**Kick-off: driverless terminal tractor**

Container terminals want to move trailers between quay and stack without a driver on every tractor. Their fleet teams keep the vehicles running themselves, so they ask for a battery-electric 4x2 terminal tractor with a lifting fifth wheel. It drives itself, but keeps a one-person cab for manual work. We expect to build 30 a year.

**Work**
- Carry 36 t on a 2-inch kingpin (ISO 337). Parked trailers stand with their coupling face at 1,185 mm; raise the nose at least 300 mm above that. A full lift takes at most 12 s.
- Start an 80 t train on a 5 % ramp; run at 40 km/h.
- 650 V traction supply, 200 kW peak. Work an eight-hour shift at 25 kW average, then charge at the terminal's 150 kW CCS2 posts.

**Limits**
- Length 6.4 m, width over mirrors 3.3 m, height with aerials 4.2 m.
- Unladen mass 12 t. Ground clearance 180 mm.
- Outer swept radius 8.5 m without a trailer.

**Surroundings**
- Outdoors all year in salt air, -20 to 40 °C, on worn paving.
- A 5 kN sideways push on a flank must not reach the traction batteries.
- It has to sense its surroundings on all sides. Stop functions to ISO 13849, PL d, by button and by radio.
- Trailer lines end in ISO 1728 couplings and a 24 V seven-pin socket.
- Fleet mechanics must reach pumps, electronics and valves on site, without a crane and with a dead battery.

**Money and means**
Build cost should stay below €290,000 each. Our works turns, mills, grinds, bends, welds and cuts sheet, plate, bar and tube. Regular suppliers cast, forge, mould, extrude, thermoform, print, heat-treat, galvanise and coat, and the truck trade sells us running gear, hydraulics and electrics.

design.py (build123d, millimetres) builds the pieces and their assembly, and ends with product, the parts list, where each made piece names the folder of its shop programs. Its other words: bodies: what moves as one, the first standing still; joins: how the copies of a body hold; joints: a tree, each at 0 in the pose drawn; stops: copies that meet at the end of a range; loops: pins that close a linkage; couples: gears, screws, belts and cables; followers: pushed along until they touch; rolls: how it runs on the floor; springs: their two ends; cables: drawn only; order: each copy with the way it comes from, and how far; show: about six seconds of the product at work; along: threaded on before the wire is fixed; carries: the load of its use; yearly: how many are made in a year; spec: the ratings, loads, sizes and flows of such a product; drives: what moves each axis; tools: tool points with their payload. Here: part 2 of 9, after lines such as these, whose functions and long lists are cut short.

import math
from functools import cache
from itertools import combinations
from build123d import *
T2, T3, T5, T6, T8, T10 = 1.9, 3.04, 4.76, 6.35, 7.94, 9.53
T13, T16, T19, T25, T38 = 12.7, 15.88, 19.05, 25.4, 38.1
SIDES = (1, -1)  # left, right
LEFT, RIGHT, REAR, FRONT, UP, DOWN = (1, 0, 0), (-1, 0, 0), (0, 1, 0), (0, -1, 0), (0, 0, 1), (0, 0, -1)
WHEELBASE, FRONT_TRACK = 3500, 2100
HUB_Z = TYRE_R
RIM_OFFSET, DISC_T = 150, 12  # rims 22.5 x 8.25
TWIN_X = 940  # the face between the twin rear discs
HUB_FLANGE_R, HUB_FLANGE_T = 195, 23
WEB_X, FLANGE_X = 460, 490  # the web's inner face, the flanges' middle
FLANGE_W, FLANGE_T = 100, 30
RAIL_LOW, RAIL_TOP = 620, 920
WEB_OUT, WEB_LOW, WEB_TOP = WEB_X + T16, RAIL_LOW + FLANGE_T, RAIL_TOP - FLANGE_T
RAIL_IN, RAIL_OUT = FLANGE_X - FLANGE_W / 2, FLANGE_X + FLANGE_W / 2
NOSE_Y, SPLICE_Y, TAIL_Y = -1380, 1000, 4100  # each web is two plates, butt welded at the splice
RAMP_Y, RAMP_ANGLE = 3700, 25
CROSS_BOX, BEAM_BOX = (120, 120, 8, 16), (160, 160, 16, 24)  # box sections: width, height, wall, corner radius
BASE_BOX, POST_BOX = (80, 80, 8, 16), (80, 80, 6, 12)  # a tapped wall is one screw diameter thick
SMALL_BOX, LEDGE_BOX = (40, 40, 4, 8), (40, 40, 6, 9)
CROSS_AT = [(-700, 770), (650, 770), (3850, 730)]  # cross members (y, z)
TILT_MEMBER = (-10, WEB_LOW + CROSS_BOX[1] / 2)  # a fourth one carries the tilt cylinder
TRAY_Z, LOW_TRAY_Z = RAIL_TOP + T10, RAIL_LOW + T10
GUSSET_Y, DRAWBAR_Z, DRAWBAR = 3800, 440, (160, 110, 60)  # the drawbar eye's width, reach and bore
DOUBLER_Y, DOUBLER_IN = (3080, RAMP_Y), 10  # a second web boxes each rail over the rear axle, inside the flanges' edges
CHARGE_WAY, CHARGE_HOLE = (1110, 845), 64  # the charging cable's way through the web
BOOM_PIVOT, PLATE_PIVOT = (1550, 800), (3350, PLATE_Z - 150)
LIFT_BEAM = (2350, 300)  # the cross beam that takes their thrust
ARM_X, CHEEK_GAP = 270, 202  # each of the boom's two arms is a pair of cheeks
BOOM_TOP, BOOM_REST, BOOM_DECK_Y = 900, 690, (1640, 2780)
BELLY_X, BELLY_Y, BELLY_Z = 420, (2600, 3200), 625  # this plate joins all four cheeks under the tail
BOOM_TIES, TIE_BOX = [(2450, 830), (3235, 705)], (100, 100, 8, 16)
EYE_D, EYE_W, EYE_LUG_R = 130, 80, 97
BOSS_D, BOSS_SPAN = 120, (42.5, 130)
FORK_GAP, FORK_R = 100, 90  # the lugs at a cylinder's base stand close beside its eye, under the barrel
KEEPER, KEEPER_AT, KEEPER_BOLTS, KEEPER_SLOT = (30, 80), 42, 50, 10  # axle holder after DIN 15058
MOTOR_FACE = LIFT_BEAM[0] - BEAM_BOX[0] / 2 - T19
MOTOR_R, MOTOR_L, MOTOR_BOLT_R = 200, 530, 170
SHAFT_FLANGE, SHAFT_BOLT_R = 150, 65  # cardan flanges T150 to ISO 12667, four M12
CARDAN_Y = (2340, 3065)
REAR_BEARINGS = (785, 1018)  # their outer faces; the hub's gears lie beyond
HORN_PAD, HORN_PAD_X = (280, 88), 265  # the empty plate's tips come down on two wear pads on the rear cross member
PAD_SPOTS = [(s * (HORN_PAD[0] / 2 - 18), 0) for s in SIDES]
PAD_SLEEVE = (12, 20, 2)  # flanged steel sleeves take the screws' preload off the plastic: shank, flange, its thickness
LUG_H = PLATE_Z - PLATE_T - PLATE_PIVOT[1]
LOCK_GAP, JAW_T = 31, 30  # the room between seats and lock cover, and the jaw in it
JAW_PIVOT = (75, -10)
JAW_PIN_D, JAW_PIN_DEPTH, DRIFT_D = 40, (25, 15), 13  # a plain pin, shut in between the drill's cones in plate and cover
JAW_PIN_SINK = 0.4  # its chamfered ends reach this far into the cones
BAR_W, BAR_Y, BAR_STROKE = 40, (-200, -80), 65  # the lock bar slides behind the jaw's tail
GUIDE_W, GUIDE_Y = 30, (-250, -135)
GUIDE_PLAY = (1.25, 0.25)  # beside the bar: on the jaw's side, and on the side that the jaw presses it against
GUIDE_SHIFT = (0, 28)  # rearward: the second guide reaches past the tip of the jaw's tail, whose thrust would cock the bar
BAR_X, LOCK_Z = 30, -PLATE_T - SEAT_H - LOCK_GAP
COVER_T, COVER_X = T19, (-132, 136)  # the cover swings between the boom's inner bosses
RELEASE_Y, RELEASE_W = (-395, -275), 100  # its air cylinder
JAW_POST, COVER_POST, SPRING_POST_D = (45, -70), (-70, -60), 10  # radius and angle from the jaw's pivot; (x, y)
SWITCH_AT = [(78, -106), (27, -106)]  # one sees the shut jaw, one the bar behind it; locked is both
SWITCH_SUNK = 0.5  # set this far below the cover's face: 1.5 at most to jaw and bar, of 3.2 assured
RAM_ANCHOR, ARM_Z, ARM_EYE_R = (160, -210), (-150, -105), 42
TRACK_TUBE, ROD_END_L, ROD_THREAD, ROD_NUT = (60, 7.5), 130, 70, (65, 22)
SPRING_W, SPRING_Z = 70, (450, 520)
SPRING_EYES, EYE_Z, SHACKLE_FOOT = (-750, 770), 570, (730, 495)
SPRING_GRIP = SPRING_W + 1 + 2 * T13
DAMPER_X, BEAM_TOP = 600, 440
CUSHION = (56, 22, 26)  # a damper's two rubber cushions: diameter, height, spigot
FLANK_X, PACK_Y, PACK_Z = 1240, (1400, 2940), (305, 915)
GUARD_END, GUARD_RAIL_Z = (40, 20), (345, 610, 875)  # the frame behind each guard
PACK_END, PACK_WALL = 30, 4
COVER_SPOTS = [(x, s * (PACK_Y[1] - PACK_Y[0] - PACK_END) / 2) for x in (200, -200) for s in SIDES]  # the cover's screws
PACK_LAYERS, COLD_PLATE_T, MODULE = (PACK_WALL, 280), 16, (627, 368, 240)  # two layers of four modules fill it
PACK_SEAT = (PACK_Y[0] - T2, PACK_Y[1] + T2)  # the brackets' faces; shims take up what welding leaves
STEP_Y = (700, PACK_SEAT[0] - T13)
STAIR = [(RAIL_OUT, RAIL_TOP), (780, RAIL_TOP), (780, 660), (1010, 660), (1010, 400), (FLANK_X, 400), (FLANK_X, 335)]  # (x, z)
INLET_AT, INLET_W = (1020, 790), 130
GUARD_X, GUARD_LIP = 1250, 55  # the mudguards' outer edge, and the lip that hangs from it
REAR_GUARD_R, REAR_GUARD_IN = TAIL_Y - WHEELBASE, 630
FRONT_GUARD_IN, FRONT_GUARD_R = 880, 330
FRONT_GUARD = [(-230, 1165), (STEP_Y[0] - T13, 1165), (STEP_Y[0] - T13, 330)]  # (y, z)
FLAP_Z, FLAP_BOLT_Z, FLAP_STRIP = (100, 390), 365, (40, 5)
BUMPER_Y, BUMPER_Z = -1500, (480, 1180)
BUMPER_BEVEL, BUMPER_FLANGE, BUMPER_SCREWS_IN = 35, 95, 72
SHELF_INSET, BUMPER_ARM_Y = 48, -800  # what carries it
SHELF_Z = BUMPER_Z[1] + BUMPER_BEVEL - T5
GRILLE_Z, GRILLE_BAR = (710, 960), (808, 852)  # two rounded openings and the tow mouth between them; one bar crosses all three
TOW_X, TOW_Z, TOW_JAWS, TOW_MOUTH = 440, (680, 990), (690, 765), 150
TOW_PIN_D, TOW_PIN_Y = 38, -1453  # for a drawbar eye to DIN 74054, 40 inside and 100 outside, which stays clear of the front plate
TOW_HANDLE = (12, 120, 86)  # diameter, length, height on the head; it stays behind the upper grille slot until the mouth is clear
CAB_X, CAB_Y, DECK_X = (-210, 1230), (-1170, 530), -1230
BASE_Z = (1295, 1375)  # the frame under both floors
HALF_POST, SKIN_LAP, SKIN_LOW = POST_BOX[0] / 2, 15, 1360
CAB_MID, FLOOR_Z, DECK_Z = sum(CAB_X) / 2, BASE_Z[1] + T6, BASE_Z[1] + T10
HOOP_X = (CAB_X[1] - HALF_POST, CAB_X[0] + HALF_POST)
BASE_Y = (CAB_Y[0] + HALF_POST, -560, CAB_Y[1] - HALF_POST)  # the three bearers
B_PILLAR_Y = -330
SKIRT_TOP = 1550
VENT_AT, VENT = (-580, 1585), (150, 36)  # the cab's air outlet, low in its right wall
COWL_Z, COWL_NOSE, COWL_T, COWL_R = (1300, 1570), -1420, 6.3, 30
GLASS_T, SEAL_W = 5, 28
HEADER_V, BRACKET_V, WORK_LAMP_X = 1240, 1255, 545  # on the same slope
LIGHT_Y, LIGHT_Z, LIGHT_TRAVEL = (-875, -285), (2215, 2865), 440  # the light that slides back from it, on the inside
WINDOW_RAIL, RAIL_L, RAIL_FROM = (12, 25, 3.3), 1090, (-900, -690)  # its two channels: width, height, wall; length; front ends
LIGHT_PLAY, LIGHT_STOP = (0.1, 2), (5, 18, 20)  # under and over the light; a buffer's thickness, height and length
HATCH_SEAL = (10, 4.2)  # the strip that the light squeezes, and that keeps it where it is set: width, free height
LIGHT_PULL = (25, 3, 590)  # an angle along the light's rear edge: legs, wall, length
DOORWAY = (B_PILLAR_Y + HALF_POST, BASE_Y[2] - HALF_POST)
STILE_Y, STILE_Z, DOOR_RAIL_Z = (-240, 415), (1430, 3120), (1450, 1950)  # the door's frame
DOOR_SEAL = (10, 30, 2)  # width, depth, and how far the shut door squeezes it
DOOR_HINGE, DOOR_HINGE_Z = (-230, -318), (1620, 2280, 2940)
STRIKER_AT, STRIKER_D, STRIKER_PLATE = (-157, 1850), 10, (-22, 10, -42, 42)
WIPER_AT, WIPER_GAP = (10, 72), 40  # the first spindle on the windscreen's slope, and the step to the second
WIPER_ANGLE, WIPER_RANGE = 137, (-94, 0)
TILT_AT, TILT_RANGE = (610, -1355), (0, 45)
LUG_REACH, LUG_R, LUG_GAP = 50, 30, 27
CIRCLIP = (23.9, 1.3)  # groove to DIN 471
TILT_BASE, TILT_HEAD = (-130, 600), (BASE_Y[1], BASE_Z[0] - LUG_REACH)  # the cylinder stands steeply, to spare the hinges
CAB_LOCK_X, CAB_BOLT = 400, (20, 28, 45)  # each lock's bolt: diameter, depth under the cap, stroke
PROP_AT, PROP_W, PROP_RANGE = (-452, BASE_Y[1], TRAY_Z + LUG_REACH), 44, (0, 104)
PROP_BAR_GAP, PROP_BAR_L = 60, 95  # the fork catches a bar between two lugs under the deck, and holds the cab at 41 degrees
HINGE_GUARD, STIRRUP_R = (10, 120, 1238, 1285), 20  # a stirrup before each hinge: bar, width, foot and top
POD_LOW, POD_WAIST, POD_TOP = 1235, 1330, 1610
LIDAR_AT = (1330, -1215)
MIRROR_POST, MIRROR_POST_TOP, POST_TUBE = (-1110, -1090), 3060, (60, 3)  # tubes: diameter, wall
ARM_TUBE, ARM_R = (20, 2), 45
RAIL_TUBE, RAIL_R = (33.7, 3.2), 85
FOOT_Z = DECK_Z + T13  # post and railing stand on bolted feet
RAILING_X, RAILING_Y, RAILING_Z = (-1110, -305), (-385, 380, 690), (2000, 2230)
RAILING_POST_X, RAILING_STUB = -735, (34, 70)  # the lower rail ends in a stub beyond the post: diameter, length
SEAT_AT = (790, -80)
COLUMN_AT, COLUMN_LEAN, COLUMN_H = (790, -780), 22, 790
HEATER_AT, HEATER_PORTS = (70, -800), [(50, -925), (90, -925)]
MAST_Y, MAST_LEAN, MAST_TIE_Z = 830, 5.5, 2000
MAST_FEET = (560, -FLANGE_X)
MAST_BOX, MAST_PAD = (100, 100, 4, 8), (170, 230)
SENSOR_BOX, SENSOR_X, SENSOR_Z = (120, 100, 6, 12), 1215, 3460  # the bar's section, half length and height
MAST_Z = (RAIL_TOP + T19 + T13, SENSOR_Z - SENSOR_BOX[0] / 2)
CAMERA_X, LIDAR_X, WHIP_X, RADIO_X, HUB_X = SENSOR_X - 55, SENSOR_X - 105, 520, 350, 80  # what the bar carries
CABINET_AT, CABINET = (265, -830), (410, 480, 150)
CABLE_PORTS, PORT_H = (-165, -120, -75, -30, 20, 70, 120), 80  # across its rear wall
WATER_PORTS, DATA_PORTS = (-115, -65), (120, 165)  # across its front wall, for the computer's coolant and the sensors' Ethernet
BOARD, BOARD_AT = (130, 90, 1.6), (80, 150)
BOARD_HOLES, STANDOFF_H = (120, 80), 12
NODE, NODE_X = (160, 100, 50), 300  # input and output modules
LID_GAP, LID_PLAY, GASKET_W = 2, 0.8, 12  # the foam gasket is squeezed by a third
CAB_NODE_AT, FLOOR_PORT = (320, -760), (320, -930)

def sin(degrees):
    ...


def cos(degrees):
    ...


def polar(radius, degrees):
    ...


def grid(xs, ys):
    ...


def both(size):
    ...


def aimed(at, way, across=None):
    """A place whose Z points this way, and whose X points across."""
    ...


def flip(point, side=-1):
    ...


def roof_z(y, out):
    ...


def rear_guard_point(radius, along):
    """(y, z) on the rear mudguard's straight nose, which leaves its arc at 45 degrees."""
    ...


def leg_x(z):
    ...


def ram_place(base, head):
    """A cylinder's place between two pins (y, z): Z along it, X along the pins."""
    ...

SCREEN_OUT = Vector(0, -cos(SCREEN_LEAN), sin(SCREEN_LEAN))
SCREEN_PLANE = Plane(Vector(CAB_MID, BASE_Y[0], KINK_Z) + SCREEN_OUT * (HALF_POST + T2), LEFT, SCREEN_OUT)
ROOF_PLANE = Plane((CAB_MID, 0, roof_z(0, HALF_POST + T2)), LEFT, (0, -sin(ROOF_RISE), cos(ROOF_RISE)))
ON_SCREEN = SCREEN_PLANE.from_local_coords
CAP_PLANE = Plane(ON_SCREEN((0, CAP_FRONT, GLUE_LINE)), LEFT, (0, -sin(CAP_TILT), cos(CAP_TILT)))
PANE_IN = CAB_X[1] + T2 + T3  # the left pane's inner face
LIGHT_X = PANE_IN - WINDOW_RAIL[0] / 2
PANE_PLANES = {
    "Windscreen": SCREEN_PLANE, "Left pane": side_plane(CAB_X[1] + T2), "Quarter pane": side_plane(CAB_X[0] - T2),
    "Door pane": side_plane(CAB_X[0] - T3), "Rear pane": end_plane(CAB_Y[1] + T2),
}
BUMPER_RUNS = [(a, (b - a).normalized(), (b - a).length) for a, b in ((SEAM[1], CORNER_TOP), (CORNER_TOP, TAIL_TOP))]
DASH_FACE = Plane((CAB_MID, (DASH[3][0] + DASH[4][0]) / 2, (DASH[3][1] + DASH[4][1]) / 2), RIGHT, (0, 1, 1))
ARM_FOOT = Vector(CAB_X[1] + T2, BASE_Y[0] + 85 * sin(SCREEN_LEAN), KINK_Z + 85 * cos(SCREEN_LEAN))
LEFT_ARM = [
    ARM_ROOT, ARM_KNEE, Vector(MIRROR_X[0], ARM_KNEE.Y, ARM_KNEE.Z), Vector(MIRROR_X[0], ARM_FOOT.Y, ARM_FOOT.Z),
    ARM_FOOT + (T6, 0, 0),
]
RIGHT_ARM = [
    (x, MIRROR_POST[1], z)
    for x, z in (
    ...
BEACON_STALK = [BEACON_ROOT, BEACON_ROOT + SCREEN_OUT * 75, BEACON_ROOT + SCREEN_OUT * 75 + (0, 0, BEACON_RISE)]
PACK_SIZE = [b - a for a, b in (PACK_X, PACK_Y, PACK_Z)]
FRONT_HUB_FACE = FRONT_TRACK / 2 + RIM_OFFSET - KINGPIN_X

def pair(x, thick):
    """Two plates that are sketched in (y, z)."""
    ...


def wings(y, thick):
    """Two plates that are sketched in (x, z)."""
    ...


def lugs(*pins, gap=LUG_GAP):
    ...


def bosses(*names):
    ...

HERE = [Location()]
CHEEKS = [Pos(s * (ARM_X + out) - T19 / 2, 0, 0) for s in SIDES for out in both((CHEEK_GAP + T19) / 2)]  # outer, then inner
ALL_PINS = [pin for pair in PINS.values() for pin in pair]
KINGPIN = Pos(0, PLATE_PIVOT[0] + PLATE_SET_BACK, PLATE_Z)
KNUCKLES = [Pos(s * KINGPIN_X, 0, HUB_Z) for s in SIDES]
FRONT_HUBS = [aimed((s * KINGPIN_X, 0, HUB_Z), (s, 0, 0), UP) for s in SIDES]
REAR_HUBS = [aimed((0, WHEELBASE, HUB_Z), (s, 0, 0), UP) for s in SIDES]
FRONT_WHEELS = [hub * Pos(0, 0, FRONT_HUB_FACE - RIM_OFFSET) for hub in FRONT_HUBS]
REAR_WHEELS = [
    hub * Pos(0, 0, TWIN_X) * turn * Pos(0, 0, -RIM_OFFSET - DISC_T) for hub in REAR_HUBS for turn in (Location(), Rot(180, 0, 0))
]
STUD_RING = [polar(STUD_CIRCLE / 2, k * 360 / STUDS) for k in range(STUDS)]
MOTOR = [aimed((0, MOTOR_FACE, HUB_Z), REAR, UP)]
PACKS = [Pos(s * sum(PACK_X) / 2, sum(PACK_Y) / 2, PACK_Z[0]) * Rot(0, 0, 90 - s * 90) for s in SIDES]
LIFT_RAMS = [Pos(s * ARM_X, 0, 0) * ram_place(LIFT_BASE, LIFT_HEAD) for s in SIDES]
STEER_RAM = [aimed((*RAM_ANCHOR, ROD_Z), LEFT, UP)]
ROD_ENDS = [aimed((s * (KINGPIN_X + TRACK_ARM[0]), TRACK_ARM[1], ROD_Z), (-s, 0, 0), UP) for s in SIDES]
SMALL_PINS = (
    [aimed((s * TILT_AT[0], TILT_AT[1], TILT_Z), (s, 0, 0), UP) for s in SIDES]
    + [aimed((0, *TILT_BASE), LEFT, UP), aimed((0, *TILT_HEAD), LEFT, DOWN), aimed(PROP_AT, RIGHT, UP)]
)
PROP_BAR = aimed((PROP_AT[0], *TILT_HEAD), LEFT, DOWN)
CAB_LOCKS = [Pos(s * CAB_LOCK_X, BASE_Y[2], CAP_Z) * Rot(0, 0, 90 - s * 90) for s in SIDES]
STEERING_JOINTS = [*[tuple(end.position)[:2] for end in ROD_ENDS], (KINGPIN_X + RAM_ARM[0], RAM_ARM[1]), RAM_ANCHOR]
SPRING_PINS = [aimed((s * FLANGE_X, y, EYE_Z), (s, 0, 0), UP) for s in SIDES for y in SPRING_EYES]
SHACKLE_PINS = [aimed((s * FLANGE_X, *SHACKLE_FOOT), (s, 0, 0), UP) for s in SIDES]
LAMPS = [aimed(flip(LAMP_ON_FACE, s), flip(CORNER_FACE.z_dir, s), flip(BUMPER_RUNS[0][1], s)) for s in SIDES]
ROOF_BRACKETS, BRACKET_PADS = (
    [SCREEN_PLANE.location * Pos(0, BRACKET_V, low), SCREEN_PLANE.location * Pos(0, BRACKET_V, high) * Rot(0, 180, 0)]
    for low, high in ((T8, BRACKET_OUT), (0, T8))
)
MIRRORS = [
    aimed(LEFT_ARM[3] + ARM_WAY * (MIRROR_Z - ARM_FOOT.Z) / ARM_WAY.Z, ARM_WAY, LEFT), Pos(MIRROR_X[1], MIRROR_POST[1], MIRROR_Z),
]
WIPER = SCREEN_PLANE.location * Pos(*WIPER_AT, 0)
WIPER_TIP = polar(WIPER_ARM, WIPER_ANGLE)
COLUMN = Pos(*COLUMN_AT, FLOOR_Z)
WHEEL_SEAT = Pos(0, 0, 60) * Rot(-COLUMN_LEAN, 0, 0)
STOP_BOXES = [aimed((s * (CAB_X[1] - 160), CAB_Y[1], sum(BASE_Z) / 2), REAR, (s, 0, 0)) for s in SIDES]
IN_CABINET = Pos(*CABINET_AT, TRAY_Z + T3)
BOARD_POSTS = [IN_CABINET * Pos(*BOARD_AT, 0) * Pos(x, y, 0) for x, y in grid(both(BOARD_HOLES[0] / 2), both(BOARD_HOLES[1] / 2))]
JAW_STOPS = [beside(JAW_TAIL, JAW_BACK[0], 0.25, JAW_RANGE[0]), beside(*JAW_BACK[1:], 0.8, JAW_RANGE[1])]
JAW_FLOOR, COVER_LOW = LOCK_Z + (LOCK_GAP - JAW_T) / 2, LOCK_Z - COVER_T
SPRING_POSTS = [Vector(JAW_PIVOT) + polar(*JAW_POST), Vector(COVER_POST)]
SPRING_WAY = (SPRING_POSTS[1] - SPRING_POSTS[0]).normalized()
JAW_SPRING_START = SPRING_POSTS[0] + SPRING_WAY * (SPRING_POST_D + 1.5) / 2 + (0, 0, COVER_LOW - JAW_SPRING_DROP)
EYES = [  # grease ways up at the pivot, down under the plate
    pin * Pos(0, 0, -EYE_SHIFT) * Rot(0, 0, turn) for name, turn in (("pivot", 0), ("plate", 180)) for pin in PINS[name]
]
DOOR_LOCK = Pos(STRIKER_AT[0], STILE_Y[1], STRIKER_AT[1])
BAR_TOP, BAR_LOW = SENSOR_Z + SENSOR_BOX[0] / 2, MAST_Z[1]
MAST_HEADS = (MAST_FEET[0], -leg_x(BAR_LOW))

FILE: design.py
BAR_LEADS = [  # inside the bar: x at the hub, lane across, and the x and z at which it comes out
    (HUB_X + s * 60, lane, s * x, z)
    for s in SIDES for lane, x, z in ((-31, CAMERA_X, BAR_TOP), (-18, LIDAR_X, BAR_LOW), (31, CAMERA_X - 85, BAR_TOP))
]
TOP_LEAD_X = 22

PLACES = {
    "Front web": pair(WEB_X, T16), "Rear web": pair(WEB_X, T16), "Rail doubler": pair(RAIL_OUT - DOUBLER_IN - T13, T13),
    "Lower flange": [aimed((s * FLANGE_X, NOSE_Y, RAIL_LOW + FLANGE_T / 2), REAR, (s, 0, 0)) for s in SIDES],
    "Upper flange": [aimed((s * FLANGE_X, NOSE_Y, RAIL_TOP - FLANGE_T / 2), REAR, (s, 0, 0)) for s in SIDES],
    "Ramp": [
        aimed(
            (s * FLANGE_X, RAMP_Y, WEB_TOP + FLANGE_T / 2 / cos(RAMP_ANGLE)), (0, cos(RAMP_ANGLE), -sin(RAMP_ANGLE)),
            (0, sin(RAMP_ANGLE), cos(RAMP_ANGLE)),
        )
        for s in SIDES
    ],
    "Cross member": [aimed((-WEB_X, *at), LEFT, UP) for at in (*CROSS_AT, TILT_MEMBER)],
    "Cross beam": [
        aimed((-WEB_X, *at), LEFT, UP) for at in ((BOOM_PIVOT[0] - LUG_H - BEAM_BOX[0] / 2, BOOM_PIVOT[1]), LIFT_BEAM)
    ],
    "Beam hanger": pair(WEB_X, T19), "Motor plate": [Pos(0, MOTOR_FACE + T19, 0)], "Front plate": [Pos(0, NOSE_Y, 0)],
    "Rear plate": [Pos(0, TAIL_Y + T19, 0)], "Rear gusset": pair(WEB_X, T13), "Drawbar plate": [Pos(0, TAIL_Y, DRAWBAR_Z)],
    "Pivot lug": [Pos(eye.position) * Pos(-T38 / 2, 0, 0) for eye in EYES[:2]], "Pivot eye": EYES[:2],
    "Cylinder lug": [Pos(s * (ARM_X + out) - T38 / 2, 0, 0) for s in SIDES for out in both((FORK_GAP + T38) / 2)],
    "Frame boss": bosses("base"),
    "Spring hanger": [
        Pos(s * FLANGE_X + x, y, EYE_Z)
        for s in SIDES for y in SPRING_EYES for x in (SPRING_W / 2 + 0.5, -SPRING_W / 2 - 0.5 - T13)
    ],
    "Damper bracket": [Pos(s * DAMPER_X, 0, RAIL_TOP) * Rot(0, 0, 90 - s * 90) for s in SIDES],
    "Tilt lug": [Pos(0, *TILT_BASE) * place for place in pair(LUG_GAP / 2, T13)],
    "Equipment tray": [Pos(0, 0, RAIL_TOP)], "Lower tray": [Pos(0, 0, RAIL_LOW)], "Walkway": [Pos(0, 0, RAIL_TOP)],
    "Pack bracket": [wings(y, T13)[k] for k in (0, 1) for y in (PACK_SEAT[0] - T13, PACK_SEAT[1])],
    "Pack shim": [wings(y, T2)[k] for k in (0, 1) for y in (PACK_SEAT[0], PACK_Y[1])],
    "Step stringer": wings(STEP_Y[0] - T13, T13), "Bumper arm": wings(BUMPER_ARM_Y, T13),
    "Skid plate": [pack * Pos(0, 0, -T10) for pack in PACKS],
    "Stair": [Pos(0, sum(STEP_Y) / 2, 0) * Rot(0, 0, 90 - s * 90) for s in SIDES],
    "Bumper shelf": [Pos(0, 0, SHELF_Z - T13)], "Frame lug": lugs(*SMALL_PINS[:2], SMALL_PINS[4]),
    "Hinge guard": [Pos(s * TILT_AT[0], TILT_AT[1] - LUG_R - HINGE_GUARD[0] / 2, 0) for s in SIDES],
    "Cable duct": [aimed((STAIR[1][0], STEP_Y[1] - HALF_POST, INLET_AT[1]), LEFT, UP)],
    "Edge grommet": [
        aimed((STAIR[1][0] - T5, STEP_Y[1] - HALF_POST, INLET_AT[1]), RIGHT), aimed((WEB_X, *CHARGE_WAY), RIGHT),
    ],
    "Tow jaw": [Pos(0, TOW_PIN_Y, z) for z in TOW_JAWS], "Tow face": [Pos(0, BUMPER_Y + T5 + T19, 0)],
    "Tow pin": [Pos(0, TOW_PIN_Y, TOW_JAWS[1] + T25)],
    "Tow handle": [aimed((-TOW_HANDLE[1] / 2, TOW_PIN_Y, TOW_JAWS[1] + T25 + TOW_HANDLE[2]), LEFT, UP)],
    "Cab post": [Pos(s * FLANGE_X, BASE_Y[2], RAIL_TOP) for s in SIDES],
    "Post cap": [lock * Pos(FLANGE_X - CAB_LOCK_X, 0, 0) for lock in CAB_LOCKS], "Cab lock": CAB_LOCKS, "Cab bolt": CAB_LOCKS,
    "Cab prop": [Pos(PROP_AT) * Pos(-T25 / 2, 0, 0)],
    "Mast pad": [Pos(x, MAST_Y, RAIL_TOP) for x in MAST_FEET],
    "Mudguard arm": [
        aimed((s * WEB_OUT, *rear_guard_point(REAR_GUARD_R - T5 - SMALL_BOX[0] / 2, 90)), (s, 0, 0), (0, -1, 1)) for s in SIDES
    ],
    # lift and coupling
    "Boom cheek": CHEEKS, "Boom deck": [Pos(0, 0, BOOM_TOP)], "Boom belly": [Pos(0, 0, BELLY_Z - T16)],
    "Boom tie": [aimed((CHEEK_GAP / 2 + T19 - ARM_X, *at), LEFT, UP) for at in BOOM_TIES],
    "Boom boss": bosses("pivot", "head", "plate"), "Bush": EYES, "Boom pin": ALL_PINS,
    "Keeper": [pin * Pos(KEEPER_AT, 0, BOSS_SPAN[1]) for pin in ALL_PINS],
    "Lift barrel": LIFT_RAMS, "Lift rod": LIFT_RAMS,
    "Fifth wheel": [KINGPIN], "Trunnion lug": [Pos(eye.position) * Pos(-T38 / 2, 0, 0) for eye in EYES[2:]],
    "Trunnion eye": EYES[2:],
    "Horn pad": [Pos(s * HORN_PAD_X, CROSS_AT[2][0], CROSS_AT[2][1] + CROSS_BOX[1] / 2) for s in SIDES],
    "Jaw": [KINGPIN * Pos(0, 0, JAW_FLOOR)], "Jaw pin": [KINGPIN * Pos(*JAW_PIVOT, LOCK_Z - JAW_PIN_DEPTH[1] - JAW_PIN_SINK)],
    "Lock cover": [KINGPIN * Pos(0, 0, COVER_LOW)],
    "Plate switch": [KINGPIN * aimed((*spot, LOCK_Z - SWITCH_SUNK), DOWN) for spot in SWITCH_AT],
    "Switch nut": [KINGPIN * aimed((*spot, COVER_LOW), DOWN) for spot in SWITCH_AT],
    "Jaw spring": [KINGPIN * aimed(JAW_SPRING_START, SPRING_WAY, UP)],
    "Lock bar": [KINGPIN * aimed((BAR_X, BAR_Y[0], LOCK_Z + LOCK_GAP / 2), REAR, LEFT)],
    "Lock guide": [
        KINGPIN * aimed((x, y, LOCK_Z + LOCK_GAP / 2), REAR, LEFT)
        for x, y in [
            (BAR_X + s * ((BAR_W + GUIDE_W) / 2 + play), GUIDE_Y[0] + shift)
            for s, play, shift in zip(SIDES, GUIDE_PLAY, GUIDE_SHIFT)
        ] + [(-110, -40)]
    ],
    "Jaw stop": [KINGPIN * Pos(p.X, p.Y, LOCK_Z) for p in JAW_STOPS],
    "Release barrel": [KINGPIN * Pos(BAR_X, 0, LOCK_Z)], "Release rod": [KINGPIN * Pos(BAR_X, 0, LOCK_Z)],
    # drive line
    "Motor housing": MOTOR, "Motor stator": MOTOR, "Motor rotor": MOTOR,
    "Motor bearing": [MOTOR[0] * Pos(0, 0, z) for z in (-33, 2 - MOTOR_L)], "Resolver": MOTOR,
    "Cardan shaft": [aimed((0, CARDAN_Y[0], HUB_Z), REAR, UP)],
    "Axle housing": [Pos(0, WHEELBASE, HUB_Z)], "Pinion": [Pos(0, WHEELBASE, HUB_Z)], "Crown wheel": REAR_HUBS[:1],
    **dict.fromkeys(["Half shaft", "Ring gear", "Rear hub", "Hub seal"], REAR_HUBS),
    "Planet": [hub * Pos(*polar(72, a), REAR_BEARINGS[1] + 37) for hub in REAR_HUBS for a in (0, 120, 240)],
    **dict.fromkeys(
        ["Rear cone", "Rear cup"],
        [hub * Pos(0, 0, z) * Rot(turn, 0, 0) for hub in REAR_HUBS for z, turn in zip(REAR_BEARINGS, (0, 180))],
    ),
    "Rear drum": [hub * Pos(0, 0, TWIN_X - DISC_T - HUB_FLANGE_T) for hub in REAR_HUBS],
    "Rear shoes": [hub * Pos(0, 0, 702) for hub in REAR_HUBS],
    "Spring brake": [aimed((s * 690, WHEELBASE + 165, HUB_Z - 45), (-s, 0, 0), UP) for s in SIDES],
    "Rear rim": REAR_WHEELS, "Rear tyre": REAR_WHEELS, "Front rim": FRONT_WHEELS, "Front tyre": FRONT_WHEELS,
    "Wheel nut": [
        hub * Pos(*p, z + DISC_T)
        for hubs, z in ((FRONT_HUBS, FRONT_HUB_FACE), (REAR_HUBS, TWIN_X)) for hub in hubs for p in STUD_RING
    ],
    # front axle
    "Axle beam": [Pos(0, 0, HUB_Z)], "Left knuckle": KNUCKLES[:1], "Right knuckle": KNUCKLES[1:], "Kingpin": KNUCKLES,
    "Thrust bearing": KNUCKLES, "Angle sensor": KNUCKLES[:1],
    "Kingpin bush": [k * Pos(0, 0, z) for k in KNUCKLES for z in (-135, 62)],
    "Front hub": FRONT_HUBS,
    **dict.fromkeys(
        ["Front cone", "Front cup"],
        [hub * place for hub in FRONT_HUBS for place in (Pos(0, 0, 150), Pos(0, 0, 312) * Rot(180, 0, 0))],
    ),
    "Front drum": [hub * Pos(0, 0, FRONT_HUB_FACE - HUB_FLANGE_T) for hub in FRONT_HUBS],
    "Front shoes": [hub * Pos(0, 0, 85) for hub in FRONT_HUBS],
    "Leaf spring": [Pos(s * FLANGE_X, 0, 0) for s in SIDES], "Shackle": [Pos(s * FLANGE_X, 0, 0) for s in SIDES],
    "Spring plate": [Pos(s * FLANGE_X, 0, SPRING_Z[1]) for s in SIDES],
    "Spring bush": SPRING_PINS, "Shackle bush": SHACKLE_PINS, "Shackle pin": SHACKLE_PINS,
    "Spring eye bolt": [pin * Pos(0, 0, SPRING_GRIP / 2) for pin in SPRING_PINS],
    "Spring nut": [pin * Rot(180, 0, 0) * Pos(0, 0, SPRING_GRIP / 2) for pin in SPRING_PINS],
    "Damper cushion": [aimed((s * DAMPER_X, 0, z), way) for s in SIDES for z, way in ((RAIL_TOP, DOWN), (RAIL_TOP + T13, UP))],
    "Damper nut": [Pos(s * DAMPER_X, 0, RAIL_TOP + T13 + CUSHION[1]) for s in SIDES],
    "Track rod": [ROD_ENDS[0] * Pos(0, 0, ROD_END_L)], "Rod end": ROD_ENDS,
    "Rod nut": [end * Pos(0, 0, ROD_END_L - ROD_NUT[1]) for end in ROD_ENDS],
    "Steering barrel": STEER_RAM, "Steering rod": STEER_RAM,
    "Steering pin": [aimed((*p, HUB_Z + ARM_Z[0]), DOWN) for p in STEERING_JOINTS],
    "Steering nut": [Pos(*p, HUB_Z + ARM_Z[1]) for p in STEERING_JOINTS],
    # energy, oil and air
    "Battery case": PACKS, "Battery controller": PACKS, "Pack guard": pair(FLANK_X, T6),
    "Guard end": [
        Pos(s * (FLANK_X - GUARD_END[0] / 2), y + way * GUARD_END[1] / 2, GUARD_RAIL_Z[0] - SMALL_BOX[0] / 2)
        for s in SIDES for y, way in zip(PACK_SEAT, (1, -1))
    ],
    "Guard rail": [
        aimed((s * (FLANK_X - SMALL_BOX[0] / 2), PACK_SEAT[0] + GUARD_END[1], z), REAR, LEFT) for s in SIDES for z in GUARD_RAIL_Z
    ],
    "Pack cover": [pack * Pos(0, 0, PACK_SIZE[2]) for pack in PACKS],
    "Cold plate": [pack * Pos(0, 0, z) for pack in PACKS for z in PACK_LAYERS],
    "Cell module": [
        pack * Pos(0, (k - 1.5) * (MODULE[1] + 2), z + COLD_PLATE_T) for pack in PACKS for z in PACK_LAYERS for k in range(4)
    ],
    "Charge inlet": [aimed((INLET_AT[0], STEP_Y[1], INLET_AT[1]), FRONT, LEFT)],
    "Radiator": [aimed((0, NOSE_Y, 910), REAR, LEFT)],
    "Air tank": [Pos(0, y, RAIL_LOW) for y in (850, 1100, 1350)], "Inverter": [Pos(0, 1000, LOW_TRAY_Z)],
    "Brake modulator": [Pos(-330, 1000, LOW_TRAY_Z)],
    "Buffer battery": [Pos(x, -830, TRAY_Z) for x in (-330, -100)], "Compressor": [Pos(-290, -330, TRAY_Z)],
    "Power box": [Pos(-260, 170, TRAY_Z)],
    "Hydraulic pack": [Pos(290, -190, TRAY_Z)], "Valve block": [Pos(170, 290, TRAY_Z)], "Converter": [Pos(360, 290, TRAY_Z)],
    "Cabinet": [Pos(*CABINET_AT, TRAY_Z)], "Cabinet lid": [Pos(*CABINET_AT, TRAY_Z + CABINET[2])],
    "Lid gasket": [Pos(*CABINET_AT, TRAY_Z + CABINET[2] - T3)],
    "Driving computer": [IN_CABINET * Pos(-90, -80, 0)], "Network switch": [IN_CABINET * Pos(150, -80, 0)],
    "Safety controller": [IN_CABINET * Pos(-95, 125, 0)], "Stop receiver": [IN_CABINET * Pos(175, 150, 0)],
    "Relay board": [IN_CABINET * Pos(*BOARD_AT, STANDOFF_H)],
    "Grommet": [
        IN_CABINET * aimed((x, s * CABINET[1] / 2, PORT_H), (0, s, 0))
        for s, ports in zip(SIDES, (CABLE_PORTS, WATER_PORTS + DATA_PORTS)) for x in ports
    ],
    # bumper and mudguards
    **dict.fromkeys(["Bumper centre", "Bumper left", "Bumper right", "Left pod", "Right pod"], HERE),
    "Bumper tab": wings(BUMPER_ARM_Y - T13, T13),
    **dict.fromkeys(["Lamp housing", "Headlamp", "Indicator"], LAMPS),
    "Front mudguard": [Pos(s * (GUARD_X + FRONT_GUARD_IN) / 2, 0, 0) for s in SIDES], "Front lip": pair(GUARD_X - T3, T3),
    "Mud flap": [Pos(s * (GUARD_X + FRONT_GUARD_IN) / 2, FRONT_GUARD[1][0] - T3, 0) for s in SIDES],
    "Flap strip": [
        aimed((s * (GUARD_X + FRONT_GUARD_IN) / 2 - 160, FRONT_GUARD[1][0] - T3 - T6 - 2.5, FLAP_BOLT_Z), LEFT, UP) for s in SIDES
    ],
    "Rear mudguard": [Pos(s * (GUARD_X + REAR_GUARD_IN) / 2, 0, 0) for s in SIDES], "Rear lip": pair(GUARD_X - T5, T5),
    "Tail lamp": [aimed((s * 1000, TAIL_Y + T19, 470), REAR, LEFT) for s in SIDES],
    "Rear scanner": [aimed((0, TAIL_Y + T19, 640), REAR, LEFT)],
    # sensor mast
    "Mast foot": [Pos(x, MAST_Y, RAIL_TOP + T19) for x in MAST_FEET],
    "Mast post": [Pos(MAST_FEET[0], MAST_Y, MAST_Z[0])],
    "Mast leg": [
        aimed((-FLANGE_X, MAST_Y, MAST_Z[0]), (sin(MAST_LEAN), 0, cos(MAST_LEAN)), (-cos(MAST_LEAN), 0, sin(MAST_LEAN)))
    ],
    "Mast haunch": [Pos(x, MAST_Y + y, BAR_LOW) for x in MAST_HEADS for y in (-MAST_BOX[1] / 2, MAST_BOX[1] / 2 + T3)],
    "Mast tie": [aimed((MAST_BOX[0] / 2 / cos(MAST_LEAN) - leg_x(MAST_TIE_Z), MAST_Y, MAST_TIE_Z), LEFT, UP)],
    "Sensor bar": [aimed((-SENSOR_X, MAST_Y, SENSOR_Z), LEFT, UP)],
    "Bar cap": [aimed((s * SENSOR_X, MAST_Y, SENSOR_Z), (s, 0, 0), UP) for s in SIDES],
    "Trailer panel": [aimed((0, MAST_Y + HALF_POST, MAST_TIE_Z), REAR, LEFT)],
    "Corner camera": [Pos(s * CAMERA_X, MAST_Y, BAR_TOP) for s in SIDES], "Top camera": [Pos(0, MAST_Y, BAR_TOP)],
    "Bar lidar": [aimed((s * LIDAR_X, MAST_Y, BAR_LOW), DOWN, LEFT) for s in SIDES],
    # cab
    "Sill": [aimed((x, CAB_Y[0], sum(BASE_Z) / 2), REAR, LEFT) for x in (*HOOP_X, DECK_X + HALF_POST)],
    "Cab bearer": [aimed((HOOP_X[1] + HALF_POST, y, sum(BASE_Z) / 2), LEFT, UP) for y in BASE_Y],
    "Deck bearer": [aimed((DECK_X + 2 * HALF_POST, y, sum(BASE_Z) / 2), LEFT, UP) for y in BASE_Y],
    "Hoop": [Pos(x, 0, 0) for x in HOOP_X], "Rear pillar": [aimed((x, BASE_Y[2], BASE_Z[1]), UP, REAR) for x in HOOP_X],
    "Door pillar": [aimed((HOOP_X[1], B_PILLAR_Y, BASE_Z[1]), UP, REAR)],
    "Header": [
        aimed(ON_SCREEN((HOOP_X[1] + HALF_POST - CAB_MID, HEADER_V, -HALF_POST - T2)), LEFT, SCREEN_OUT),
        aimed((HOOP_X[1] + HALF_POST, BASE_Y[2] - 3, roof_z(BASE_Y[2] - 3, 0)), LEFT, ROOF_PLANE.z_dir),
    ],
    "Floor grommet": [Pos(*FLOOR_PORT, FLOOR_Z)],
    "Cab floor": [Pos(0, 0, BASE_Z[1])], "Deck floor": [Pos(0, 0, BASE_Z[1])], "Cab front": HERE, "Cab roof": HERE,
    "Left wall": [Pos(CAB_X[1], 0, 0)], "Right wall": [Pos(CAB_X[0] - T2, 0, 0)], "Rear wall": [Pos(0, CAB_Y[1] + T2, 0)],
    "Skirt": [Pos(DECK_X - T2, 0, 0)],
    "Skirt rail": [aimed((DECK_X + SMALL_BOX[0] / 2, CAB_Y[0], SKIRT_TOP - SMALL_BOX[0] / 2), REAR, LEFT)],
    "Deck front": [Pos(0, CAB_Y[0], 0)], "Apron": [Pos(0, BASE_Y[0] + HALF_POST - BASE_BOX[3], 0)],
    "Cowl ledge": [aimed((-900, CAB_Y[0] - T2 - SMALL_BOX[0] / 2, COWL_Z[1] - COWL_T - SMALL_BOX[0] / 2), LEFT, UP)],
    "Cowl": [Pos(0, 0, COWL_Z[0])],
    "Hinge arm": [Pos(s * TILT_AT[0] - T25 / 2, 0, 0) for s in SIDES], "Hinge bush": SMALL_PINS[:2],
    "Cab lug": lugs(SMALL_PINS[3]) + lugs(PROP_BAR, gap=PROP_BAR_GAP), "Prop bar": [PROP_BAR * Pos(0, 0, -PROP_BAR_L / 2)],
    "Cab striker": [Pos(s * CAB_LOCK_X - T13 / 2, BASE_Y[2], 0) for s in SIDES],
    "Hinge pin": [pin * Pos(0, 0, LUG_GAP / 2 + T13) for pin in SMALL_PINS],
    "Circlip": [pin * Pos(0, 0, -LUG_GAP / 2 - T13 - 0.55 - CIRCLIP[1]) for pin in SMALL_PINS],
    "Tilt barrel": [ram_place(TILT_BASE, TILT_HEAD)], "Tilt rod": [ram_place(TILT_BASE, TILT_HEAD)],
    "Roof cap": [CAP_PLANE.location], "Roof bead": HERE,
    **{name + ending: [plane.location] for name, plane in PANE_PLANES.items() for ending in ("", " seal")},
    "Sliding light": [Pos(LIGHT_X - GLASS_T / 2, 0, 0)], "Hatch seal": [Pos(PANE_IN - HATCH_SEAL[1], 0, 0)],
    "Window rail": [
        aimed((LIGHT_X, y, z - way * (play + WINDOW_RAIL[2])), REAR, (-way, 0, 0))
        for y, z, play, way in zip(RAIL_FROM, LIGHT_Z, LIGHT_PLAY, (1, -1))
    ],
    "Window buffer": [
        aimed((LIGHT_X, y, LIGHT_Z[0] - LIGHT_PLAY[0] + LIGHT_STOP[1] / 2), REAR, LEFT)
        for y in (LIGHT_Y[0] - LIGHT_STOP[2], LIGHT_Y[1] + LIGHT_TRAVEL)
    ],
    "Window pull": [Pos(LIGHT_X - GLASS_T / 2, LIGHT_Y[1], (sum(LIGHT_Z) - LIGHT_PULL[2]) / 2) * Rot(0, 0, 180)],
    "Door": [Pos(CAB_X[0] - T3, 0, 0)],
    **{name: [Pos(CAB_X[0] + SMALL_BOX[0] / 2, y, STILE_Z[0])] for name, y in zip(("Door stile", "Lock stile"), STILE_Y)},
    "Door rail": [aimed((CAB_X[0] + SMALL_BOX[0] / 2, STILE_Y[0] + SMALL_BOX[0] / 2, z), REAR, LEFT) for z in DOOR_RAIL_Z],
    "Threshold": [aimed((CAB_X[0] + BASE_BOX[3] + SMALL_BOX[0] / 2, DOORWAY[0], BASE_Z[1] + SMALL_BOX[0] / 2), REAR, LEFT)],
    "Door seal": [Pos(CAB_X[0] - DOOR_SEAL[2], 0, 0)],
    **dict.fromkeys(["Door hinge", "Door hinge leaf"], [Pos(*DOOR_HINGE, z) for z in DOOR_HINGE_Z]),
    **dict.fromkeys(["Door lock", "Door pawl", "Door handle", "Door button"], [DOOR_LOCK]),
    "Door striker": [aimed((STRIKER_AT[0], DOORWAY[1], STRIKER_AT[1]), FRONT, LEFT)],
    "Pod bracket": [Pos(0, 0, BASE_Z[0] - T6), Pos(0, 0, BASE_Z[0]) * Rot(0, 180, 0)],
    "Corner lidar": [Pos(s * LIDAR_AT[0], LIDAR_AT[1], POD_TOP) for s in SIDES],
    "Bracket pad": BRACKET_PADS,
    "Roof bracket": ROOF_BRACKETS, "Left mirror arm": HERE, "Right mirror arm": HERE, "Beacon stalk": HERE, "Railing": HERE,
    "Arm foot": [aimed(ARM_FOOT, LEFT, SCREEN_PLANE.y_dir)],
    **dict.fromkeys(["Mirror", "Mirror cover", "Mirror glass"], MIRRORS),
    "Beacon base": [Pos(BEACON_STALK[-1])], "Beacon lens": [Pos(BEACON_STALK[-1])],
    "Mirror post": [Pos(*MIRROR_POST, FOOT_Z)], "Post foot": [Pos(*MIRROR_POST, DECK_Z)],
    "Post gusset": [Pos(MIRROR_POST[0] + POST_TUBE[0] / 2, MIRROR_POST[1] + T6 / 2, FOOT_Z)],
    "Arm gusset": [
        end * Pos(0, T13 / 2, -ARM_TUBE[0] / 2) for end in (aimed(LEFT_ARM[-1], SCREEN_PLANE.y_dir, RIGHT), Pos(RIGHT_ARM[-1]))
    ],
    "Post plug": [Pos(*MIRROR_POST, MIRROR_POST_TOP)], "Railing post": [Pos(RAILING_POST_X, RAILING_Y[0], FOOT_Z)],
    "Railing stub": [aimed((RAILING_POST_X - RAIL_TUBE[0] / 2, RAILING_Y[0], RAILING_Z[0]), RIGHT, UP)],
    "Railing foot": [Pos(RAILING_X[0], RAILING_Y[1], DECK_Z), Pos(RAILING_POST_X, RAILING_Y[0], DECK_Z)],
    "Wiper motor": [WIPER], "Wiper spindle": [WIPER, WIPER * Pos(WIPER_GAP, 0, 0)],
    "Wiper arm": [WIPER * Pos(x, 0, 0) * Rot(0, 0, WIPER_ANGLE) for x in (0, WIPER_GAP)],
    "Wiper blade": [WIPER * Pos(*WIPER_TIP, 0)],
    "Sun blind": [SCREEN_PLANE.location * Pos(0, HEADER_V, -T2 - 2 * HALF_POST)],
    "Seat": [Pos(*SEAT_AT, FLOOR_Z)], "Joystick console": [Pos(SEAT_AT[0] - 390, SEAT_AT[1] - 80, FLOOR_Z)],
    "Pedals": [Pos(COLUMN_AT[0] - 230, COLUMN_AT[1] - 60, FLOOR_Z)], "Cab heater": [Pos(*HEATER_AT, FLOOR_Z)],
    "Steering column": [COLUMN], "Steering wheel": [COLUMN * WHEEL_SEAT], "Dashboard": [Pos(CAB_MID, 0, 0)],
    "Instrument panel": [DASH_FACE.location * Pos(-230, 0, 0)],
    "Stop box": STOP_BOXES, "Stop button": [box * Pos(135, 110, 80) for box in STOP_BOXES],
    "Dash stop": [DASH_FACE.location * Pos(80, 0, 0)], "Stop nut": [DASH_FACE.location * Pos(80, 0, -T3 - 6)],
    # modules that hang on two ears
    "Chassis node": [aimed((NODE_X, y + CROSS_BOX[0] / 2, z), REAR, LEFT) for y, z in CROSS_AT],
    "Wall vent": [aimed((CAB_X[0] - T2, *VENT_AT), RIGHT, REAR)],
    "Cab node": [Pos(*CAB_NODE_AT, FLOOR_Z)], "Sensor hub": [aimed((HUB_X, MAST_Y, BAR_LOW), DOWN, LEFT)],
    "Height sensor": [aimed((ARM_X - CHEEK_GAP / 2 - T19, 1750, 830), RIGHT, REAR)],
    "Protection valve": [aimed((-WEB_X, 330, 780), LEFT, REAR)], "Washer bottle": [Pos(270, -470, FLOOR_Z)],
}

# ---------------------------------------------------------------- screws: the holes and the threads follow from this list
# Screws in tapped holes are set with medium thread locker; nuts on through bolts have a nylon insert
SCREWS = {}
HEX, BUTTON, CAP = "ISO4017", "ISO7380", "ISO4762"
FOOT_T = 8  # the mounting feet of bought units


def screws(name, standard, d, length, grip, into, passing, seats):
    """Screws that pass through grip mm of some pieces into the thread of another; without a standard, a unit with a stud."""
    SCREWS[name] = dict(standard=standard, d=d, length=length, grip=grip, into=into, passing=passing)
    PLACES[name] = seats


def seats(points, way):
    return [aimed(p, way) for p in points]


def on_each(piece, points, z, way=UP):
    """Seats at the same (x, y) points on every copy of a piece."""
    return [place * aimed((*p, z), way) for place in PLACES[piece] for p in points]


def behind(name, grip):
    """Where the nuts of these screws stand."""
    return [seat * Pos(0, 0, -grip) * Rot(180, 0, 0) for seat in PLACES[name]]

def mirrored(points, way):
    return [aimed(flip(p, s), flip(way, s)) for s in SIDES for p in points]


def on_bumper(run, along, inward, z):
    start, way, _ = BUMPER_RUNS[run]
    return start + way * along + Vector(UP).cross(way) * inward + (0, 0, z - BUMPER_Z[1])


FEET = {  # half sizes of each unit's foot, and where it stands
    "Buffer battery": (105, 230, "Equipment tray"), "Compressor": (130, 210, "Equipment tray"),
    "Power box": (170, 200, "Equipment tray"), "Hydraulic pack": (140, 320, "Equipment tray"),
    "Valve block": (80, 110, "Equipment tray"), "Converter": (70, 130, "Equipment tray"), "Inverter": (200, 230, "Lower tray"),
    "Brake modulator": (50, 120, "Lower tray"),
    "Seat": (200, 230, "Cab floor"), "Joystick console": (80, 160, "Cab floor"), "Pedals": (110, 90, "Cab floor"),
    "Cab heater": (130, 170, "Cab floor"), "Steering column": (70, 110, "Cab floor"),
}
FOOT_TAIL = {"Power box": 24, "Valve block": 24}  # these feet reach past their glands, so that a socket gets at the bolts
for unit, (half_x, half_y, base) in FEET.items():
    corners = grid(both(half_x - 15), (half_y - 13 + FOOT_TAIL.get(unit, 0), 13 - half_y))
    if base == "Cab floor":  # bolted from below
        screws(unit + " bolt", HEX, 8, 16, T6, unit, [base], on_each(unit, corners, -T6, DOWN))
    else:
        screws(unit + " bolt", HEX, 8, 16, FOOT_T, base, [unit], on_each(unit, corners, FOOT_T))
RACKED = {
    "Driving computer": (105, 125), "Network switch": (45, 125), "Safety controller": (95, 65), "Stop receiver": (22, 60),
}
for unit, (half_x, half_y) in RACKED.items():
    screws(
        unit + " screw", CAP, 5, 16, 5 + T3, "Equipment tray", [unit, "Cabinet"], on_each(unit, grid([0], both(half_y - 8)), 5),
    )
EARED = {  # size of each module, and what carries it
    "Chassis node": (NODE, "Cross member"), "Cab node": (NODE, "Cab floor"),
    "Sensor hub": ((190, 100, 85), "Sensor bar"), "Height sensor": ((60, 40, 30), "Boom cheek"),
    "Protection valve": ((110, 90, 60), "Front web"), "Washer bottle": ((100, 160, 220), "Cab floor"),
}
for unit, (size, base) in EARED.items():
    screws(unit + " screw", CAP, 6, 16, FOOT_T, base, [unit], on_each(unit, grid(both(size[0] / 2 + 10), [0]), FOOT_T))
SENSOR_FEET = {  # half the spacing of the four screws that hold and aim each sensor, and the height of their seats
    "Corner camera": (38, 25, 12), "Top camera": (55, 20, FOOT_T), "Bar lidar": (74, 20, FOOT_T),
}
for unit, (half_x, half_y, seat) in SENSOR_FEET.items():
    screws(unit + " screw", CAP, 6, seat + 8, seat, "Sensor bar", [unit], on_each(unit, grid(both(half_x), both(half_y)), seat))
screws("Standoff", None, 3, 10, T3, "Equipment tray", ["Cabinet"], BOARD_POSTS)
screws("Board screw", CAP, 3, 6, BOARD[2], "Standoff", ["Relay board"], on_each("Standoff", [(0, 0)], STANDOFF_H + BOARD[2]))
screws(
    "Lid screw", BUTTON, 6, 12, T3, None, ["Cabinet lid"],
    [
        PLACES["Cabinet lid"][0] * aimed((x, s * (CABINET[1] / 2 + LID_PLAY + T3), -25), (0, s, 0))
        for s in SIDES for x in both(170)
    ],
)
screws(
    "Walkway screw", BUTTON, 10, 20, T6, "Upper flange", ["Walkway"],
    mirrored([(FLANGE_X + 15, y, RAIL_TOP + T6) for y in (1000, 1350)], UP),
)
screws(
    "Tank bolt", HEX, 8, 20, FOOT_T, "Lower tray", ["Air tank"], on_each("Air tank", grid(both(250), both(108)), -FOOT_T, DOWN),
)
screws(
    "Radiator bolt", HEX, 10, 35, T19, "Radiator", ["Front plate"], on_each("Radiator", grid(both(400), both(225)), -T19, DOWN),
)
screws(
    "Motor bolt", HEX, 16, 45, T19, "Motor housing", ["Motor plate"],
    on_each("Motor housing", [polar(MOTOR_BOLT_R, a) for a in (-120, -90, -30, 30, 90, 120)], T19),
)
SHAFT_BOLTS = [polar(SHAFT_BOLT_R, a) for a in (35, 145, 215, 325)]
screws("Motor flange bolt", HEX, 12, 30, 15, "Motor rotor", ["Cardan shaft"], on_each("Cardan shaft", SHAFT_BOLTS, 15))
screws(
    "Pinion flange bolt", HEX, 12, 30, 15, "Pinion", ["Cardan shaft"],
    on_each("Cardan shaft", SHAFT_BOLTS, CARDAN_Y[1] - CARDAN_Y[0] - 15, DOWN),
)
screws(
    "Axle bolt", HEX, 20, 55, 30, "Lower flange", ["Axle housing"],
    mirrored([(FLANGE_X + 15, WHEELBASE + y, RAIL_LOW - 30) for y in (-170, -115, 115, 170)], DOWN),
)
screws(
    "Spring bolt", HEX, 20, 110, SPRING_Z[1] - SPRING_Z[0] + T19, "Axle beam", ["Spring plate"],
    on_each("Spring plate", grid(both(52), both(75)), T19),
)
screws("Bump stop", None, 12, 20, 0, "Lower flange", [], mirrored([(FLANGE_X, 0, RAIL_LOW)], DOWN))
screws("Damper", None, 16, 25, 0, "Axle beam", [], mirrored([(DAMPER_X, 0, BEAM_TOP)], UP))
screws("Keeper bolt", HEX, 10, 25, T10, "Boom boss", ["Keeper"], on_each("Keeper", grid([0], both(KEEPER_BOLTS / 2)), T10))
screws(
    "Lock bolt", HEX, 12, 65, LOCK_GAP + COVER_T, "Fifth wheel", ["Lock cover", "Lock guide", "Release barrel"],
    [aimed(guide.position + (0, y, -LOCK_GAP / 2 - COVER_T), DOWN) for guide in PLACES["Lock guide"] for y in (22, 93)]
    + on_each("Jaw stop", [(0, 0)], -COVER_T, DOWN)
    + on_each("Release barrel", grid(both(38), [RELEASE_Y[0] + 70]), -COVER_T, DOWN),
)
screws("Pad screw", BUTTON, 8, 25, T13 + PAD_SLEEVE[2], "Cross member", [], on_each("Horn pad", PAD_SPOTS, T13 + PAD_SLEEVE[2]))
PLACES["Pad sleeve"] = on_each("Horn pad", PAD_SPOTS, T13)
screws("Jaw post", None, 8, 10, 0, "Jaw", [], on_each("Jaw", [tuple(SPRING_POSTS[0])[:2]], 0, DOWN))
screws("Cover post", None, 8, 10, 0, "Lock cover", [], on_each("Lock cover", [COVER_POST], 0, DOWN))
screws("Grease nipple", None, 6, 6, 0, None, [], [eye * aimed((EYE_LUG_R, 0, 0), LEFT, UP) for eye in EYES])
screws(
    "Tray earth bolt", HEX, 8, 10, 0, "Equipment tray", [],
    seats([(*p, TRAY_Z) for p in ((-120, -130), (270, 152), (-380, -1080))], UP),
)
screws("Drive earth bolt", HEX, 8, 10, 0, "Lower tray", [], seats([(-100, 1400, LOW_TRAY_Z)], UP))
screws("Inlet earth bolt", HEX, 8, 10, 0, "Pack bracket", [], seats([(INLET_AT[0] + 105, STEP_Y[1], INLET_AT[1] - 120)], FRONT))
screws("Pack earth bolt", HEX, 8, 12, 0, "Beam hanger", [], mirrored([(WEB_X + T19, LIFT_BEAM[0] - 200, 570)], LEFT))
screws(
    "Pack bolt", HEX, 16, 35, T13 + T2, "Battery case", ["Pack bracket", "Pack shim"],
    [
        aimed((s * x, y, z), way)
        for s in SIDES
        for y, way in ((PACK_SEAT[0] - T13, FRONT), (PACK_SEAT[1] + T13, REAR))
        for x, z in ((680, 420), (880, 870), (1160, 870), (1160, 500))
    ],
)
screws(
    "Guard screw", BUTTON, 10, 25, T13, "Guard end", ["Pack bracket"],
    [
        aimed((s * (FLANK_X - GUARD_END[0] / 2), y, z), way)
        for s in SIDES for y, way in ((PACK_SEAT[0] - T13, FRONT), (PACK_SEAT[1] + T13, REAR)) for z in (450, 630, 810)
    ],
)
screws(
    "Skid bolt", HEX, 12, 30, T10, "Battery case", ["Skid plate"],
    on_each("Skid plate", grid((-260, 0, 260), both((PACK_SIZE[1] - PACK_END) / 2)), 0, DOWN),
)
screws(
    "Cover screw", BUTTON, 8, 16, T3, "Battery case", ["Pack cover"],
    on_each("Pack cover", COVER_SPOTS, T3),
)
screws("Inlet screw", CAP, 8, 16, FOOT_T, "Pack bracket", ["Charge inlet"], on_each("Charge inlet", grid([0], both(100)), FOOT_T))
screws(
    "Bumper screw", BUTTON, 10, 16, T5, "Bumper shelf", ["Bumper centre"],
    seats([(x, BUMPER_Y + BUMPER_SCREWS_IN, SHELF_Z + T5) for x in (-480, -160, 160, 480)], UP),
)
screws(
    "Corner screw", BUTTON, 10, 16, T5, "Bumper shelf", ["Bumper left"],
    mirrored(
        [on_bumper(run, along, BUMPER_SCREWS_IN, SHELF_Z + T5) for run, along in ((0, 120), (0, 560), (1, 160), (1, 840))], UP,
    ),
)
screws(
    "Face screw", BUTTON, 10, 20, T5, "Tow face", ["Bumper centre"],
    seats([(x, BUMPER_Y, sum(GRILLE_BAR) / 2) for x in (-370, -150, 150, 370)], FRONT),
)
screws(
    "Tab bolt", HEX, 12, 25, T13, "Bumper tab", ["Bumper arm"],
    mirrored([(1130, BUMPER_ARM_Y + T13, z) for z in (700, 860)], REAR),
)
